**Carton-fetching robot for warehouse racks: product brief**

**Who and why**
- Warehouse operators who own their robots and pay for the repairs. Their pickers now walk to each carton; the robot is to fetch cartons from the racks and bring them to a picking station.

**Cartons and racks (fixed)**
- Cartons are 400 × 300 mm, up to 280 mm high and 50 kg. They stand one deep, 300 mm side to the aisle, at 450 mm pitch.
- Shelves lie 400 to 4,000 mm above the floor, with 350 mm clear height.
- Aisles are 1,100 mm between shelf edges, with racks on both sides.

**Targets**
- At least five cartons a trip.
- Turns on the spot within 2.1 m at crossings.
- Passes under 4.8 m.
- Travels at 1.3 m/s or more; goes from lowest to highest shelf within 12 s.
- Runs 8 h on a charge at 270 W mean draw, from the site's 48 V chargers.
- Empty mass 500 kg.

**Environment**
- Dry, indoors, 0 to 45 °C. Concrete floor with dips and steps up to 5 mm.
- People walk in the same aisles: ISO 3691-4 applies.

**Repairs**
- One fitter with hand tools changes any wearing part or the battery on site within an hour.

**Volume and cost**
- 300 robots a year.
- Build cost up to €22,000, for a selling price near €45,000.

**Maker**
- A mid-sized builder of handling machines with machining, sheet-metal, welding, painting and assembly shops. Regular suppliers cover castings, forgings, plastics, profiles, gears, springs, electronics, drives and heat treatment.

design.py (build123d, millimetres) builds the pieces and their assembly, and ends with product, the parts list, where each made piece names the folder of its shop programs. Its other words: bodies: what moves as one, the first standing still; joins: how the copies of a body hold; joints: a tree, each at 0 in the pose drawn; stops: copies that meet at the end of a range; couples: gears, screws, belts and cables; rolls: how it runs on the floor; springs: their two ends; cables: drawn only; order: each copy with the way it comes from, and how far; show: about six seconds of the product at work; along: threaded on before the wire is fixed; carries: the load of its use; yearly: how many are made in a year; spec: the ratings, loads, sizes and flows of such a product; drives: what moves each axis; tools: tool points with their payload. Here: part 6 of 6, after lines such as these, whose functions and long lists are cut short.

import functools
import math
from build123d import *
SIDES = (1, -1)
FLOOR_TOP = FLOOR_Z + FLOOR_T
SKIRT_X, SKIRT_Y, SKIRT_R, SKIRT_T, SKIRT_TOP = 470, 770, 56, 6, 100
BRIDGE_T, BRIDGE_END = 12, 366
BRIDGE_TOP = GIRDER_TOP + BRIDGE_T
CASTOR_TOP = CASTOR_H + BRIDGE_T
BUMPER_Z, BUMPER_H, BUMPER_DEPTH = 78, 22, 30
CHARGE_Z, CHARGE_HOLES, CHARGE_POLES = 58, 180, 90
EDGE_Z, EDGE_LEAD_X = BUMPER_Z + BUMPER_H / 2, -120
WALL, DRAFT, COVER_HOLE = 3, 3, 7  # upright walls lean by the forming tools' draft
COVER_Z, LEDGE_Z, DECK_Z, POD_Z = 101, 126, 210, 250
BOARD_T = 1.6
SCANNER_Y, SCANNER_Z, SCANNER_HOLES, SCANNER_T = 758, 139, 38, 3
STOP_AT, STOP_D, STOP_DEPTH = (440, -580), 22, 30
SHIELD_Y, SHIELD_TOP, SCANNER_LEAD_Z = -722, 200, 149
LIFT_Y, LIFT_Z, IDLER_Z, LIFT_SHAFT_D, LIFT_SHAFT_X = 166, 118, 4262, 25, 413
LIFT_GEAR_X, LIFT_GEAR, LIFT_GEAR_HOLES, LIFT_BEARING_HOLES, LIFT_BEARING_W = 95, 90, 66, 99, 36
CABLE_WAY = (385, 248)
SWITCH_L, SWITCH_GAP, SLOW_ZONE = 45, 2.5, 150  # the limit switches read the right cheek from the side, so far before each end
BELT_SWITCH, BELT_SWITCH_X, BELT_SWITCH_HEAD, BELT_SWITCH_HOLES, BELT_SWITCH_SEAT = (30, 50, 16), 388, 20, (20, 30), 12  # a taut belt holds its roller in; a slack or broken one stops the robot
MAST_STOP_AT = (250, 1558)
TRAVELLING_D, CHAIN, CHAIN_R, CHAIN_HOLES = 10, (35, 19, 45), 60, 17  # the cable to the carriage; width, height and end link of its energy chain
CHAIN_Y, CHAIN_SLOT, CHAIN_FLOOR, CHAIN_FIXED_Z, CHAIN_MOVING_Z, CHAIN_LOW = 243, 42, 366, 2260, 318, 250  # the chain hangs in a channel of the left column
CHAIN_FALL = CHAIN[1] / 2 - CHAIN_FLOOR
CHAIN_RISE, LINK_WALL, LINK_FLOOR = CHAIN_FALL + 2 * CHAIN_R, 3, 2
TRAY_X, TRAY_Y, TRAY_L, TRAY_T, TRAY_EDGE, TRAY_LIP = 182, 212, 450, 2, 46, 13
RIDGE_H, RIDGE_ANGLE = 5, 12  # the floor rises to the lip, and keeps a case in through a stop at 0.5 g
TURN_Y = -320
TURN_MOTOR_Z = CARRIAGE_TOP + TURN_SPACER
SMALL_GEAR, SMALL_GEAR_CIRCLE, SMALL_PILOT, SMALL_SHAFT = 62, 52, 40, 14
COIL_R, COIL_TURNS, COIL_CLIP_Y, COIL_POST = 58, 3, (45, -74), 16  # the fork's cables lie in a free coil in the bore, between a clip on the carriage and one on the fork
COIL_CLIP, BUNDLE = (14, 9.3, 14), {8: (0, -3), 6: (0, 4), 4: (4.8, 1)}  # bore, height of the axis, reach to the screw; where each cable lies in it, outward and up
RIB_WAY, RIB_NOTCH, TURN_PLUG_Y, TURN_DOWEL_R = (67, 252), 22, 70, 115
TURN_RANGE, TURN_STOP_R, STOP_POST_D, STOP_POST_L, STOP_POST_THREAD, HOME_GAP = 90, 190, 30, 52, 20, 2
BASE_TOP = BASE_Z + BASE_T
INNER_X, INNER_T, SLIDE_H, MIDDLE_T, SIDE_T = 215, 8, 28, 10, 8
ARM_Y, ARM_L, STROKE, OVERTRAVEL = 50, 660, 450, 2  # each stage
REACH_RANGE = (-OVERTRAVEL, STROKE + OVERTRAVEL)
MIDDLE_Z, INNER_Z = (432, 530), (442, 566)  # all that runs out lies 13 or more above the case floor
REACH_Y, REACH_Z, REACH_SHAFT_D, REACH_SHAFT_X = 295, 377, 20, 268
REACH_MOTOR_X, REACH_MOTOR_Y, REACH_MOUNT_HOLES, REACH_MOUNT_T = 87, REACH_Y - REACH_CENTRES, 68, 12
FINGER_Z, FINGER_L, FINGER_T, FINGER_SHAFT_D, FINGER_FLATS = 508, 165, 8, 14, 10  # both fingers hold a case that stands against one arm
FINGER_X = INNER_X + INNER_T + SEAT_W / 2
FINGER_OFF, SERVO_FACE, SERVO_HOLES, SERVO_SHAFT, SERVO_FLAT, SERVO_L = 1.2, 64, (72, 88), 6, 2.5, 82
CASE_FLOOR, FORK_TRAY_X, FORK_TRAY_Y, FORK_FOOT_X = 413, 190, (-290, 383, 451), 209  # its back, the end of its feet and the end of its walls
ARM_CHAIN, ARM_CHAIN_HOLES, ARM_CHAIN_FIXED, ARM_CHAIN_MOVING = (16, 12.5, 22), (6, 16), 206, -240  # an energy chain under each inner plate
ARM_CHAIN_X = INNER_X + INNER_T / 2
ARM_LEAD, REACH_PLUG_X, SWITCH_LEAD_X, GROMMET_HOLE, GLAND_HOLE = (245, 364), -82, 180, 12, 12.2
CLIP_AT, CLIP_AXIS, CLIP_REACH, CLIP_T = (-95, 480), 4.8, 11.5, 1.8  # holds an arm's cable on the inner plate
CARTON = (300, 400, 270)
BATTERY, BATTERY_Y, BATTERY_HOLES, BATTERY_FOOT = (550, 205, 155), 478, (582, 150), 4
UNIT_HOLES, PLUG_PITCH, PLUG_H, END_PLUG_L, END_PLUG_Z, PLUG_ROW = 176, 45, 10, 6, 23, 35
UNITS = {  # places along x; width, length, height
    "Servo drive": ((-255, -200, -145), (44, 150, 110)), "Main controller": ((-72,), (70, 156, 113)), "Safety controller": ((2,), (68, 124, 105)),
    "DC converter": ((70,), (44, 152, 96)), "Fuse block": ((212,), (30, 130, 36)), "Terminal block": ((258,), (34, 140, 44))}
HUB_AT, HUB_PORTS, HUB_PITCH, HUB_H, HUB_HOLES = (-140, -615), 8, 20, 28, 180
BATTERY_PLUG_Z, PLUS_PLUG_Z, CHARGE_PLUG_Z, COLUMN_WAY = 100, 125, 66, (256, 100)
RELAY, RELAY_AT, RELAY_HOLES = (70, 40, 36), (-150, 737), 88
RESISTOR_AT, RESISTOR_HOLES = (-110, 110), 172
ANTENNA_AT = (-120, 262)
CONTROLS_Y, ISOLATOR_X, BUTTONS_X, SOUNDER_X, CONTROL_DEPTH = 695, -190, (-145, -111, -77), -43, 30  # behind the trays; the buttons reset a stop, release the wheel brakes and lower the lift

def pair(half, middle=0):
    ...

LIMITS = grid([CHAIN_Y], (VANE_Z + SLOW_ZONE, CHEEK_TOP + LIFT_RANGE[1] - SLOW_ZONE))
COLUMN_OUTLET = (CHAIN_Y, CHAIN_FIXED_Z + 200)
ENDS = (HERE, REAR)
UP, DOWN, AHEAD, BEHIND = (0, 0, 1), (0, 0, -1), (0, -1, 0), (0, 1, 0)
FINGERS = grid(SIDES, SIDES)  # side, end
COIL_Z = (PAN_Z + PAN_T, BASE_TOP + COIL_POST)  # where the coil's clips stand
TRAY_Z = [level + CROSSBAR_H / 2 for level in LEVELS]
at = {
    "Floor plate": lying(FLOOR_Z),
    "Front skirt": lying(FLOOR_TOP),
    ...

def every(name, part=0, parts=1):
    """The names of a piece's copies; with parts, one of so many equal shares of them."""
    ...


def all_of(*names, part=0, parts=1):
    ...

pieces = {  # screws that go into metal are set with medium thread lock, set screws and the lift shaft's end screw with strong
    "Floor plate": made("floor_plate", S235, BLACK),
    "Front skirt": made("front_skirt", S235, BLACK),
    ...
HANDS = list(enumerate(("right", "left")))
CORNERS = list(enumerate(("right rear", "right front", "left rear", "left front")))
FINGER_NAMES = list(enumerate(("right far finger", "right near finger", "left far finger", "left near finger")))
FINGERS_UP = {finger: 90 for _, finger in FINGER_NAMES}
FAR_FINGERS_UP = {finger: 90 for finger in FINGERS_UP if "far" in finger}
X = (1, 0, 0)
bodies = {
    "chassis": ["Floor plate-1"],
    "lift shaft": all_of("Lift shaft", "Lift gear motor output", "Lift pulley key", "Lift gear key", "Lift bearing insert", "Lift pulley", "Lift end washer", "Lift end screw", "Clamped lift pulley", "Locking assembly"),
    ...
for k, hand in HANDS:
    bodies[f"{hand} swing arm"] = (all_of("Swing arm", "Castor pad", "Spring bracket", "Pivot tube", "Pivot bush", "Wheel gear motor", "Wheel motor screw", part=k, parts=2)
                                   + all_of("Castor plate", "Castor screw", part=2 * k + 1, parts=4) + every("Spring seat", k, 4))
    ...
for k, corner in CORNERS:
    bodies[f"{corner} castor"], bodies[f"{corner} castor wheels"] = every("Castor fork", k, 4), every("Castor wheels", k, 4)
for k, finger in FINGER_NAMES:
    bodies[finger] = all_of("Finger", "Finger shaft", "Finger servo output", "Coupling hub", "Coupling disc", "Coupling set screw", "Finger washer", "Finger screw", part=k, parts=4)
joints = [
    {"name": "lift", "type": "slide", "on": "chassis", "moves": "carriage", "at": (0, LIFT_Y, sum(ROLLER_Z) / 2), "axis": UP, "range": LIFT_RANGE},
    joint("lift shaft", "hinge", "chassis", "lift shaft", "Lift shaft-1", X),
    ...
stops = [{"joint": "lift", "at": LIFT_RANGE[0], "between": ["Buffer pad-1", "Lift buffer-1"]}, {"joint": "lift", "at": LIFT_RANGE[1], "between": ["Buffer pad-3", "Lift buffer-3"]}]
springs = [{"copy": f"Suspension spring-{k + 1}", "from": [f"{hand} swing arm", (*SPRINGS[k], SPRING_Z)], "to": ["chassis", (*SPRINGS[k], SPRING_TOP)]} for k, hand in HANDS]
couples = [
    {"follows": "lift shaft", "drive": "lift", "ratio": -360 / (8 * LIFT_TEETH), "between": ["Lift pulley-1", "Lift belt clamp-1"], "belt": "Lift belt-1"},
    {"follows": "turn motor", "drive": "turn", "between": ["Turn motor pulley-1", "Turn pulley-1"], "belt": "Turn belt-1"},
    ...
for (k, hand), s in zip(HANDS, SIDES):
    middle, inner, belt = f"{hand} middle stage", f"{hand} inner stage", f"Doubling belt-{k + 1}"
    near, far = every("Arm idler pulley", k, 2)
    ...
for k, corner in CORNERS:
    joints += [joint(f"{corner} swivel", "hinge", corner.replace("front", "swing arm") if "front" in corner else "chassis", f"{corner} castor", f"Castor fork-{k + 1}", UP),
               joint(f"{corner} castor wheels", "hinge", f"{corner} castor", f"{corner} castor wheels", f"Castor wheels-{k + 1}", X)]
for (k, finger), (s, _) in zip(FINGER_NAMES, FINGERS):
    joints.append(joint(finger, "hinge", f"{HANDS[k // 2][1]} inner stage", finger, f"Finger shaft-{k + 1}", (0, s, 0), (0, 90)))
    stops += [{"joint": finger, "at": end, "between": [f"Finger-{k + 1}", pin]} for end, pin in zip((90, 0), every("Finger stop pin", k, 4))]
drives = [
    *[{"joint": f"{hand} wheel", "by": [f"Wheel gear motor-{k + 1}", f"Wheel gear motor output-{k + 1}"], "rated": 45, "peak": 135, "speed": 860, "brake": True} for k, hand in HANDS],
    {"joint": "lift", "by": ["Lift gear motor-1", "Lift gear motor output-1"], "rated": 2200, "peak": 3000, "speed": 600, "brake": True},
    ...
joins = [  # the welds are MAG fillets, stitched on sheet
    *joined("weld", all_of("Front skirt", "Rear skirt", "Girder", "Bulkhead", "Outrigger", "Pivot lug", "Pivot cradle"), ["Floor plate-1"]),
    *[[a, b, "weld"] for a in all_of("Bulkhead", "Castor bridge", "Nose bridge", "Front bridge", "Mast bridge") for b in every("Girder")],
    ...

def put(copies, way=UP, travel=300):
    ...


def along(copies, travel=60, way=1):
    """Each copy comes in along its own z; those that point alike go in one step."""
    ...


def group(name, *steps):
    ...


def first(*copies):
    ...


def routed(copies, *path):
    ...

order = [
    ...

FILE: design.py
    *put(["@fork"]), *along("Inner ring screw", 100), *along("Coil post"), *along(["Coil clip-2"]), *along(["Coil clip screw-2"]),
    *group("fork tray", first("Fork tray-1"), along("Guide nut", 20), along("Cable gland", 30), along("Gland nut", 30)), *put(["@fork tray"]), *along(every("Fork tray screw")[:6]),
    *put(["Case guide-1"], (-1, 0, 0), 60), *put(["Case guide-2"], X, 60), *along("Guide screw"), *along("Cable clip"), *along("Clip screw"),
    *[step for (k, _), (s, e) in zip(FINGER_NAMES, FINGERS) for step in routed([f"Finger-{k + 1}"], (0, e * (FINGER_T + 1), 0), (-s * 30, 0, 0), (0, 0, 150))],
    *[step for (k, _), (s, e) in zip(FINGER_NAMES, FINGERS) for step in along([f"Finger washer-{k + 1}"], 10) + along([f"Finger screw-{k + 1}"], 20)],
    *group("fork back", first("Fork back-1"), along("Clinch nut", 20)), *put(["@fork back"]), *along("Fork back screw"),
    *routed(["Switch lock nut-4"], (0, 2, 0), (-120, 0, 0), (0, 0, 250)), *along(["Safety switch-3"], 60, -1), *along(["Switch lock nut-5"]),
    *put("Centre panel", AHEAD, 200), *along("Panel screw"), *put("Right shroud shell", X, 200), *put("Left shroud shell", (-1, 0, 0), 200), *along("Shell screw"),
    *put("Carton"),
]

# Supply rails
#   48 V, 46 Ah battery, 250 A for 10 s -> main switch -> 125 A slow fuse -> two 150 A contactors in series -> terminal block (25 mm2); all peaks together are 225 A
#   the fuse block's precharge relay and resistor bridge the contactors for a second before they close; 0 V is common at the terminal block
#   48 V drives: 3 x 40 A from the terminal block (6 mm2); 25 A by the travelling cable to turn and reach, which never run together (2.5 mm2)
#   24 V, 10 A control: DC converter on a 10 A fuse ahead of the contactors -> controllers, brakes, sensors, lamps, the fork board's logic
#   24 V, 3 A finger motors: the safety controller's relay output -> terminal block -> a core of the travelling cable -> pin 5 of the fork board's inlet
#   48 V, 25 A charging: contact plate -> charging relay with 40 A fuse -> the battery's charging port (6 mm2); the BMS reads the plus contact by a fused sense lead,
#     and closes the relay only on the charger's voltage
# Loads and inputs
#   wheel motors (20 A, 60 A peak) and lift motor (38 A, 52 A peak), with brakes and encoders: a servo drive and a hybrid cable each
#   braking resistor: the lift's servo drive
#   turn and reach motors (10 A, 24 A peak), with encoders and the turn brake: built-in drives on the travelling cable (48 V, 24 V, CAN, torque off, torque limit)
#   turn home switch: the turn drive; both case sensors: the reach drive; finger motors (0.25 A) with encoders, and the fork camera: the fork board
#   scanners, safety edges, lamps, the covers' stop buttons, and at the rear the sounder and the three buttons: a sensor hub at each end -> safety controller
#   to the safety controller directly, each on two channels: the mast's stop buttons, both lift limit switches, the arms-in switch, both belt switches,
#     and the encoder signals of wheels and lift, from which it takes speed and height; the limit switches check the height at each pass
#   safety controller: both contactor coils, the precharge relay, the finger motors' rail, every servo drive's torque-off input and the reach's torque limit. A stop cuts the fingers at once;
#     the servos ramp down, each brake falls at standstill, and after 1.5 s at most all lose torque and supply. Only the reset button starts them again
#   the brake release, while it is held and the drives are off, feeds the wheel brakes, so that the robot can be pushed
#   the lowering button, likewise, feeds the lift's brake while its drive shorts the motor's windings: the fork sinks at some 20 mm/s, and the brake falls if it passes 100
#   floor camera, antenna and the battery's BMS: the main controller; the charger's voltage: the BMS
RED, BLACK_LEAD, ORANGE, GREY_LEAD, YELLOW = (f"{colour} rubber" for colour in ("red", "black", "orange", "grey", "yellow"))
CHAIN_LINKS = "black plastic"
BEND = 3.1  # bend radius over diameter


def cable(d, finish, *route):
    """A cable along straight runs with round corners (x, y, z) or (x, y, z, radius). A body's name in the route holds the points that follow it."""
    body, corners = "chassis", []
    for item in route:
        if isinstance(item, str):
            body = item
        else:
            x, y, z, radius, *_ = *item, BEND * d
            corners.append((body, Vector(x, y, z), radius))
    ways = [(b[1] - a[1]).normalized() for a, b in zip(corners, corners[1:])]
    marks = [(*corners[0][:2], ways[0])]
    for (body, corner, radius), before, after in zip(corners[1:], ways, ways[1:]):
        cut = radius * math.tan(math.radians(before.get_angle(after)) / 2)
        marks += [(body, corner - before * cut, before), (body, corner + after * cut, after)]
    marks.append((*corners[-1][:2], ways[-1]))
    kept = [mark for mark, following in zip(marks, marks[1:]) if (following[1] - mark[1]).length > 0.5] + marks[-1:]
    return {"d": d, "finish": finish, "through": [[body, [round(v, 2) for v in point], [round(v, 4) for v in way]] for body, point, way in kept]}


def coiled(d, finish, before, after):
    """A cable that runs to the carriage's clip, winds up through the turn bearing, and runs on from the fork's clip."""
    (out, up), quarters = BUNDLE[d], 4 * COIL_TURNS
    r, (low, high) = COIL_R + out, (z + COIL_CLIP[1] + up for z in COIL_Z)
    turns = []
    for k in range(1, quarters):
        x, y = -r * math.cos(k * math.pi / 2), -r * math.sin(k * math.pi / 2)
        way = Vector(-y, x, (high - low) / (2 * math.pi * COIL_TURNS)).normalized()
        if 2 * k != quarters:
            turns.append(["carriage" if 2 * k < quarters else "fork", [round(v, 2) for v in (x, y + TURN_Y, low + (high - low) * k / quarters)], [round(v, 4) for v in way]])
    feed, tail = cable(d, finish, *before, (-r, TURN_Y + 110, low), (-r, TURN_Y, low)), cable(d, finish, "fork", *in_fork((-r, 0, high), (-r, COIL_CLIP_Y[1] - 26, high)), *after)
    return {**feed, "through": feed["through"] + turns + tail["through"]}


def spot(copy, x=0, y=0, z=0):
    """A point of a copy, given in its own coordinates."""
    name, _, k = copy.rpartition("-")
    return (at[name][int(k) - 1] * Pos(x, y, z)).position


def top_plug(copy, k, shift=0):
    return spot(copy, 0, k * PLUG_PITCH + shift, UNITS[copy.rpartition("-")[0]][1][2] + PLUG_H)


def end_plug(copy, end, shift=0, rise=0):
    return spot(copy, shift, end * (UNITS[copy.rpartition("-")[0]][1][1] / 2 + END_PLUG_L), END_PLUG_Z + rise)


def arch(a, b, z):
    """Up from one plug, across at the height z, and down into the other."""
    return a, (a.X, a.Y, z), (b.X, b.Y, z), b


def lead(point, y):
    """Out of a plug along y."""
    return point, (point.X, y, point.Z)


def in_fork(*points):
    return [(x, y + TURN_Y, z) for x, y, z in points]


def hub_port(k, port):
    return spot(f"Sensor hub-{k + 1}", HUB_PITCH * (port - (HUB_PORTS - 1) / 2), 0, HUB_H)


LEFT_DRIVE, LIFT_DRIVER, RIGHT_DRIVE = every("Servo drive")
MAIN, SAFETY, CONVERTER, FUSE, TERMINALS = all_of(*list(UNITS)[1:])
BATTERY_FACE, UNDER_DECK = BATTERY_Y - BATTERY[1] / 2 - 8, DECK_Z - WALL - 4
WAY_X, WAY_Y = CABLE_WAY
STUDS = [spot(copy, x, 0, 70) for copy in every("Contactor") for x in pair(13)]
TURN_PLUG_Z = TURN_MOTOR_Z - SMALL_GEAR / 2
FORK_PLUGS = {"supply": (0, 34), "camera": (-30, 34), 1: (52, 0), -1: (-52, 0)}  # on the fork board
FALL, RISE = (CHAIN_FALL, CHAIN_Y), (CHAIN_RISE, CHAIN_Y)  # the legs of the mast's energy chain
BATTERY_BACK, REACH_PLUG_Y = 2 * BATTERY_Y - BATTERY_FACE, REACH_MOTOR_Y + 40
BELT_LEAD_Z, SAFETY_X = BRIDGE_TOP + BRIDGE_T + BELT_SWITCH[2] / 2, spot(SAFETY).X
LAMP_PLUG = (0, 0)  # on the back of a lamp board


def safety_input(shift):
    """Out of the safety controller's upper plug, through the bulkhead, and up over the motor cables."""
    return *lead(end_plug(SAFETY, 1, shift, PLUG_ROW), -350), (SAFETY_X + shift, -318, 148)


def chain_loop(shift=0):
    return "carriage", *[(x, y + shift, CHAIN_LOW, CHAIN_R) for x, y in (FALL, RISE)]


def in_chain(shift):
    """Out of the left column by its grommet and through the energy chain, so far beside its middle."""
    y, z = CHAIN_Y + shift, COLUMN_OUTLET[1] + 1.4
    return (-408, y, z - 80), (-408, y, z), (-346, y, z), (-346, y, z - 60), (CHAIN_FALL, y, CHAIN_FIXED_Z + 70), *chain_loop(shift), (CHAIN_RISE, y, 400 + shift)


def board_plug(name, rise):
    point = spot("Fork board-1", *FORK_PLUGS[name], BOARD_T)
    return point, point + (0, 0, rise)


cables = [
    # Power
    cable(9, RED, (ISOLATOR_X + 5, BATTERY_BACK, PLUS_PLUG_Z), (ISOLATOR_X + 5, CONTROLS_Y, PLUS_PLUG_Z), spot("Main switch-1", 5, 0, -52)),
    cable(9, RED, spot("Main switch-1", -5, 0, -52), (ISOLATOR_X - 5, CONTROLS_Y, 118), (-284, CONTROLS_Y, 118), (-284, 318, 118), (5, 318, 118), (5, 220, 94), (5, -280, 94), (212, -280, 82), end_plug(FUSE, 1)),
    cable(9, BLACK_LEAD, (20, BATTERY_FACE, BATTERY_PLUG_Z), (20, 260, BATTERY_PLUG_Z), (20, 200, 94), (20, -250, 94), (264, -250, 82), end_plug(TERMINALS, 1, 6)),
    cable(9, RED, *arch(top_plug(FUSE, -1), STUDS[0], 163)),
    cable(9, RED, *arch(STUDS[1], STUDS[3], 163)),
    cable(9, RED, *arch(STUDS[2], top_plug(TERMINALS, 1), 163)),
    *[cable(9, BLACK_LEAD, *lead(end_plug(TERMINALS, -1, 10 * k - 10), -600 - 12 * k), *lead(end_plug(drive, -1), -600 - 12 * k)[::-1]) for k, drive in enumerate((RIGHT_DRIVE, LIFT_DRIVER, LEFT_DRIVE))],
    cable(6, RED, *arch(top_plug(FUSE, 0, -6), top_plug(CONVERTER, 0, -6), 188)),
    cable(6, BLACK_LEAD, *arch(top_plug(TERMINALS, 0, 6), top_plug(CONVERTER, 0, 6), 188)),
    cable(4, RED, *arch(top_plug(FUSE, 1, 8), top_plug(TERMINALS, -1), 135)),  # precharge
    cable(4, YELLOW, *arch(top_plug(SAFETY, 1), top_plug(FUSE, 1, -8), 202)),
    cable(7, RED, spot("Charging contact-1", 0, 0, -16), (-CHARGE_POLES / 2, RELAY_AT[1] - 9, CHARGE_Z), spot("Charging relay-1", RELAY[0] / 2, -9, CHARGE_Z - FLOOR_TOP)),
    cable(7, RED, *lead(spot("Charging relay-1", 15, -RELAY[1] / 2, CHARGE_Z - FLOOR_TOP), 680), (-10, 640, CHARGE_PLUG_Z), (-10, BATTERY_BACK, CHARGE_PLUG_Z)),
    cable(7, BLACK_LEAD, spot("Charging contact-2", 0, 0, -16), (CHARGE_POLES / 2, 700, CHARGE_Z), (10, 640, CHARGE_PLUG_Z), (10, BATTERY_BACK, CHARGE_PLUG_Z)),
    cable(3, RED, spot("Charging contact-1", -4, 0, -13), (-24, SKIRT_Y - 13, CHARGE_Z), (-24, 720, CHARGE_Z + 15), (0, 640, CHARGE_PLUG_Z + 7), (0, BATTERY_BACK, CHARGE_PLUG_Z + 7)),  # the sense lead
    cable(4, GREY_LEAD, *lead(spot("Charging relay-1", -15, -RELAY[1] / 2, 28), 650), (-17, 612, CHARGE_PLUG_Z + 7), (-17, BATTERY_BACK, CHARGE_PLUG_Z + 7)),  # the relay's coil
    # Control supply, bus and stop circuit
    cable(5, GREY_LEAD, *arch(top_plug(CONVERTER, -1), top_plug(SAFETY, -1, 8), 192)),
    cable(5, GREY_LEAD, *arch(top_plug(CONVERTER, 1, 8), top_plug(MAIN, 1, 8), UNDER_DECK - 3)),
    *[cable(5, GREY_LEAD, *arch(top_plug(a, 0, 6), top_plug(b, 0, -6), UNDER_DECK - 3)) for a, b in zip((SAFETY, MAIN, RIGHT_DRIVE, LIFT_DRIVER), (MAIN, RIGHT_DRIVE, LIFT_DRIVER, LEFT_DRIVE))],
    cable(6, GREY_LEAD, *arch(top_plug(SAFETY, 0, -8), top_plug(TERMINALS, 0, -8), 196)),
    *[cable(4, YELLOW, *arch(top_plug(SAFETY, 1, -8 * s), spot(copy, 0, 18 * s, 58), 196 + 6 * s)) for copy, s in zip(every("Contactor"), SIDES)],
    cable(7, YELLOW, *arch(top_plug(SAFETY, -1, -8), hub_port(0, 6), 200)),
    cable(7, YELLOW, *lead(end_plug(SAFETY, 1, 9), -330), (-40, -270, 82), (-40, 300, 76), (230, 300, 76), (285, 330, 115), (285, 480, 115), (285, 560, 190), *arch(Vector(285, -HUB_AT[1], 0), hub_port(1, 6), 190)[1:]),
    *[cable(5, YELLOW, *lead(end_plug(SAFETY, 1, -4 + 4 * s), -335), (-54 + 4 * s, -275, 82), (-54 + 4 * s, COLUMN_WAY[0] + 9 * s, 82), (s * 260, COLUMN_WAY[0] + 9 * s, 82), (s * 300, WAY_Y + 8, COLUMN_WAY[1] - 9),
            (s * (WAY_X + 5), WAY_Y + 6, COLUMN_WAY[1] - 9), (s * (WAY_X + 5), WAY_Y + 6, 260), (s * (WAY_X - 10), WAY_Y + 12, 400), (s * (WAY_X - 10.5), *MAST_STOP_AT), spot(copy, 0, 0, -STOP_DEPTH))
      for s, copy in zip(SIDES, every("Emergency stop body")[2:])],
    *[cable(4, GREY_LEAD, *arch(spot(a, 4, 0, -CONTROL_DEPTH), spot(b, -4, 0, -CONTROL_DEPTH), 160)) for a, b in zip(every("Push button body"), every("Push button body")[1:])],
    cable(4, GREY_LEAD, *arch(spot("Push button body-3", 4, 0, -CONTROL_DEPTH), Vector(-30, 645, 0), 150)[:3], *arch(Vector(0, 630, 0), hub_port(1, 7), 150)[1:]),
    cable(4, GREY_LEAD, *arch(spot("Sounder-1", 0, 0, -CONTROL_DEPTH), Vector(HUB_HOLES, 645, 0), 149)[:3], *arch(Vector(), hub_port(1, 0), 149)[2:]),
    *[cable(4, YELLOW, *lead(end_plug(drive, -1, 0, PLUG_ROW), -575 - 6 * k), *lead(end_plug(SAFETY, -1, 9 * k - 9, PLUG_ROW), -575 - 6 * k)[::-1]) for k, drive in enumerate((RIGHT_DRIVE, LIFT_DRIVER, LEFT_DRIVE))],  # encoder signals
    *[cable(5, YELLOW, *safety_input(12 * s), (s * 25, -130, 152), (s * 60, -60, BELT_LEAD_Z), (s * 240, 20, BELT_LEAD_Z), (s * BELT_SWITCH_X, 20, BELT_LEAD_Z),
            spot(copy, 0, -BELT_SWITCH_HEAD - BELT_SWITCH[1], BELT_SWITCH[2] / 2)) for s, copy in zip(SIDES, every("Belt switch"))],
    # Motors and sensors in the chassis
    cable(11, ORANGE, *lead(end_plug(LEFT_DRIVE, 1), -320), (-201, -230, 125), (-201, -150, 125), "left swing arm", (-201, -70, 147), spot("Wheel gear motor-2", 16, 47, -183)),
    cable(11, ORANGE, *lead(end_plug(RIGHT_DRIVE, 1), -300), (-115, -300, 128), (201, -300, 128), (201, -150, 125), "right swing arm", (201, -70, 147), spot("Wheel gear motor-1", -16, 47, -183)),
    cable(11, ORANGE, *lead(end_plug(LIFT_DRIVER, 1, 7), -270), (-100, -270, 125), (LIFT_GEAR_X - 57, -270, LIFT_Z), spot("Lift gear motor-1", -270, 0, -57)),
    cable(6, BLACK_LEAD, *lead(end_plug(LIFT_DRIVER, 1, -8), -240), (RESISTOR_AT[0], -120, 52), spot("Braking resistor-1", 0, 12 - RESISTOR_HOLES / 2, 14)),
    *[cable(4, YELLOW, *safety_input(3 - 3 * s), (SAFETY_X + 3 - 3 * s, WAY_Y + 3 + 3 * s, 148), (230, WAY_Y + 3 + 3 * s, 148),
            (300, WAY_Y + 3 + 3 * s, 108), (WAY_X + 1 + 4 * s, WAY_Y - 6, 108 - 3 * s), (WAY_X + 1 + 4 * s, WAY_Y - 6, 260), (WAY_X + 15, WAY_Y - 11 + 6 * s, 400), (WAY_X + 15, CHAIN_Y - 6 + 6 * s, z - 80),
            (WAY_X + 15, CHAIN_Y, z), spot(switch, 0, 0, -SWITCH_L)) for s, switch, (_, z) in zip(SIDES, every("Safety switch"), LIMITS)],
    cable(5, GREY_LEAD, *lead(end_plug(MAIN, 1, 9), -310), (-63, -250, 70), (-20, -110, 70), spot("Floor camera-1", -20, -30, 32)),
    cable(4, BLACK_LEAD, *lead(end_plug(MAIN, 1, -8), -300), (-80, -250, 72), (-80, ANTENNA_AT[1], 72), (*ANTENNA_AT, 140), spot("Antenna-1", 0, 0, -14)),
    cable(5, GREY_LEAD, *lead(end_plug(MAIN, 1), 200), (-24, 310, BATTERY_PLUG_Z), (-24, BATTERY_FACE, BATTERY_PLUG_Z)),
    cable(TRAVELLING_D, GREY_LEAD, *lead(end_plug(TERMINALS, 1, -7), -325), (150, -325, 106), (-100, -325, 106), (-100, -200, 94), (-100, WAY_Y - 2, 94), (-WAY_X + 3, WAY_Y - 2, COLUMN_WAY[1] + 3), (-WAY_X + 3, WAY_Y - 5, 260),
          (-408, 231, 400), (-408, 231, CHAIN_FIXED_Z), *in_chain(-2), (-266, 152, 398), (-266, 146, 295), (-230, RIB_WAY[0] + 4, RIB_WAY[1]), (-110, RIB_WAY[0] + 4, RIB_WAY[1]),
          (-80, TURN_PLUG_Y + 14, TURN_PLUG_Z - 8), (-40, TURN_PLUG_Y + 14, TURN_PLUG_Z - 8)),
    cable(CHAIN[1], CHAIN_LINKS, (*FALL, CHAIN_FIXED_Z), *chain_loop(), (*RISE, CHAIN_MOVING_Z)),
    # Through the turn bearing to the fork. Between its two clips the coil is 1.2 m long and free all along: a turn of 90 degrees winds it from radius 58 to 54 or 63,
    # and bends the cables by a twelfth more or less. Its lower half is listed with the carriage and its upper half with the fork
    coiled(8, BLACK_LEAD, ("carriage", (-40, TURN_PLUG_Y - 4, 250), (-95, TURN_PLUG_Y - 4, 250), (-95, -120, 244)), in_fork((REACH_PLUG_X, -160, REACH_Z), (REACH_PLUG_X, REACH_PLUG_Y, REACH_Z))),
    coiled(6, GREY_LEAD, ("carriage", (-40, TURN_PLUG_Y - 16, 250), (-75, TURN_PLUG_Y - 16, 250), (-75, -120, 254)), board_plug("supply", 32)[::-1]),
    coiled(4, YELLOW, (*safety_input(-6), (SAFETY_X - 6, WAY_Y, 148), (-230, WAY_Y, 148), (-300, WAY_Y + 7, 112), (-WAY_X + 6, WAY_Y + 7, 112),
                       (-WAY_X + 6, WAY_Y + 7, 260), (-WAY_X + 5, WAY_Y - 10, 380), (-396, 229, 500), (-396, 229, CHAIN_FIXED_Z - 160), (-408, CHAIN_Y + 5, CHAIN_FIXED_Z - 60), *in_chain(5),
                       (-280, 152, 408), (-280, 140, 295), (-235, RIB_WAY[0] - 6, RIB_WAY[1]), (-110, RIB_WAY[0] - 6, RIB_WAY[1]), (-110, -120, 251)),
           (*in_fork((-100, -140, REACH_Z - 5), (-104, -262, REACH_Z + 9), (SWITCH_LEAD_X, -262, REACH_Z), (SWITCH_LEAD_X, -345, REACH_Z)), *lead(spot("Safety switch-3", 0, 0, -SWITCH_L), TURN_Y - 345)[::-1])),
    cable(4, GREY_LEAD, "carriage", (-40, TURN_PLUG_Y - 16, 262), (-62, TURN_PLUG_Y - 16, 262), (-62, 10, 262), (-62, -20, 234), (-100, -150, 234), (-100, TURN_Y - TURN_STOP_R, 234), spot("Proximity switch-1", -6, 0, 4 - SWITCH_L)),

    # In the fork
    cable(5, GREY_LEAD, "fork", *board_plug("camera", 42), *in_fork((-60, 60, 398), (-20, 200, BASE_TOP + 12)), spot("Fork camera-1", -20, -16, 12)),
    cable(4, GREY_LEAD, "fork", *lead(spot("Case sensor-1", 0, -10, 22), TURN_Y + 125), *in_fork((-112, 110, 354), (-112, -240, 354), (REACH_PLUG_X + 8, -280, REACH_Z - 7), (REACH_PLUG_X + 8, REACH_PLUG_Y, REACH_Z - 7))),
    cable(4, GREY_LEAD, "fork", *lead(spot("Case sensor-2", 0, -10, 22), TURN_Y + 345), *in_fork((-120, 325, 354), (-120, -250, 354), (REACH_PLUG_X - 8, -285, REACH_Z - 7), (REACH_PLUG_X - 8, REACH_PLUG_Y, REACH_Z - 7))),
]
for k, end in enumerate(ENDS):  # each end's hub serves its lamps, stop button, scanner and safety edge; the leads to the cover lie in loops
    def here(*points):
        return [(end * Pos(*p)).position for p in points]

    def down(port, z):
        return hub_port(k, port) + (0, 0, z - CASTOR_TOP - HUB_H), hub_port(k, port)

    for lamp, s, port in zip(every("Lamp board", k, 2), SIDES, (4, 1)):
        cables.append(cable(4, GREY_LEAD, spot(lamp, *LAMP_PLUG), spot(lamp, *LAMP_PLUG, -30), *here((s * 360, -672, 172), (s * 360, -540, 172), (s * 318, -540, 172), (s * 318, -672, 172), (s * 220, -672, 172)), *down(port, 172)))
    cables += [
        cable(5, YELLOW, spot(f"Emergency stop body-{k + 1}", 0, 0, -STOP_DEPTH), *here((*STOP_AT, 185), (STOP_AT[0], -460, 185), (300, -460, 185), (300, -634, 160), (-85, -634, 160)), *down(5, 160)),
        cable(5, YELLOW, *here((0, 25 - SCANNER_Y, SCANNER_LEAD_Z), (0, -700, SCANNER_LEAD_Z), (-60, -670, 182)), *down(3, 182)),
        cable(4, YELLOW, *here((EDGE_LEAD_X, -SKIRT_Y, EDGE_Z), (EDGE_LEAD_X, -725, EDGE_Z), (EDGE_LEAD_X, -725, 156)), *down(2, 156)),
    ]
for (k, hand), s in zip(HANDS, SIDES):  # an energy chain under each arm feeds its two finger motors; its bend keeps pace with the middle stage. The links are drawn as a sleeve
    far, near = (spot(copy, 0, 0, -SERVO_FACE - SERVO_L) for copy in every("Finger servo", k, 2))
    x, clip, (y, z), low, high = s * ARM_CHAIN_X, s * (INNER_X - CLIP_AXIS), ARM_LEAD, BASE_TOP + ARM_CHAIN[1] / 2, INNER_Z[0] - ARM_CHAIN[1] / 2
    radius = (high - low) / 2
    bend = (f"{hand} middle stage", *[(x, TURN_Y + ARM_CHAIN_FIXED - REACH_RANGE[1] - radius - 1, level, radius) for level in (low, high)], f"{hand} inner stage")
    cables += [
        cable(5, GREY_LEAD, "fork", *board_plug(s, 30), *in_fork((s * 90, -90, 386), (s * 90, y, z), (x, y, z), (x, ARM_CHAIN_FIXED + 6, low)), *bend,
              *in_fork((x, -200, high), (clip, -160, high), (clip, CLIP_AT[0], high), (clip, CLIP_AT[0], FINGER_Z), (s * FINGER_X, -120, FINGER_Z - 4)), near + (0, 0, -4)),
        cable(ARM_CHAIN[1], CHAIN_LINKS, "fork", *in_fork((x, ARM_CHAIN_FIXED, low)), *bend, *in_fork((x, ARM_CHAIN_MOVING, high))),
        cable(4, GREY_LEAD, f"{hand} inner stage", near + (0, 0, 5), far + (0, 0, 5)),
    ]

STOW, HOVER, STOW_REACH = TRAY_Z[1] + TRAY_T - CASE_FLOOR, 2 * RIDGE_H, 423  # the carton passes over the ridge, and is left behind it
SLACK = ARM_L + 2 * FINGER_OFF - CARTON[1] - 2  # the near fingers travel so far before they push
show = [
    {"move": {"roll": 500, "lift": 1500, "turn": 90}, "seconds": 1.4},
    {"move": {"reach": SLACK / 2}, "seconds": 0.3, "steady": True},
    {"move": {"reach": STROKE, "carton": 2 * STROKE - SLACK}, "seconds": 0.7, "steady": True},
    {"move": {"reach": STROKE - SLACK / 2}, "seconds": 0.3, "steady": True},
    {"move": {"reach": 0, "carton": 0}, "seconds": 0.7, "steady": True},
    {"move": {"lift": STOW + HOVER, "turn": 0}, "seconds": 1},
    {"move": {"reach": SLACK / 2, **FAR_FINGERS_UP}, "seconds": 0.4, "steady": True},
    {"move": {"reach": STOW_REACH, "carton": 2 * STOW_REACH - SLACK}, "seconds": 0.7, "steady": True},
    {"move": FINGERS_UP, "seconds": 0.3},
    {"move": {"reach": 0}, "seconds": 0.7},
    {"move": {"lift": STOW + 0.5}, "seconds": 0.2},
]

product = {
    "name": "Case-handling warehouse robot with a lifting, turning, telescopic fork",
    "yearly": 300,
    "pieces": pieces,
    "bodies": bodies,
    "joins": joins,
    "joints": joints,
    "stops": stops,
    "couples": couples,
    "springs": springs,
    "drives": drives,
    "tools": [{"on": "Fork tray-1", "at": (0, TURN_Y + ARM_Y, CASE_FLOOR), "payload_kg": 50}],
    "rolls": {"along": AHEAD, "wheels": [[f"{hand} wheel", f"Drive wheel-{k + 1}"] for k, hand in HANDS] + [[f"{corner} castor wheels", f"Castor wheels-{k + 1}"] for k, corner in CORNERS]},
    "carries": [{"on": [tray], "newtons": 490} for tray in all_of("Tray", "Fork tray")],
    "cables": cables,
    "order": order,
    "show": show,
    "spec": {"grams": 500000, "size": [2 * (SKIRT_X + BUMPER_DEPTH), 2 * (SKIRT_Y + BUMPER_DEPTH), None], "volts": 48, "watts": 270, "run_hours": 8, "celsius": [0, 45]},
}
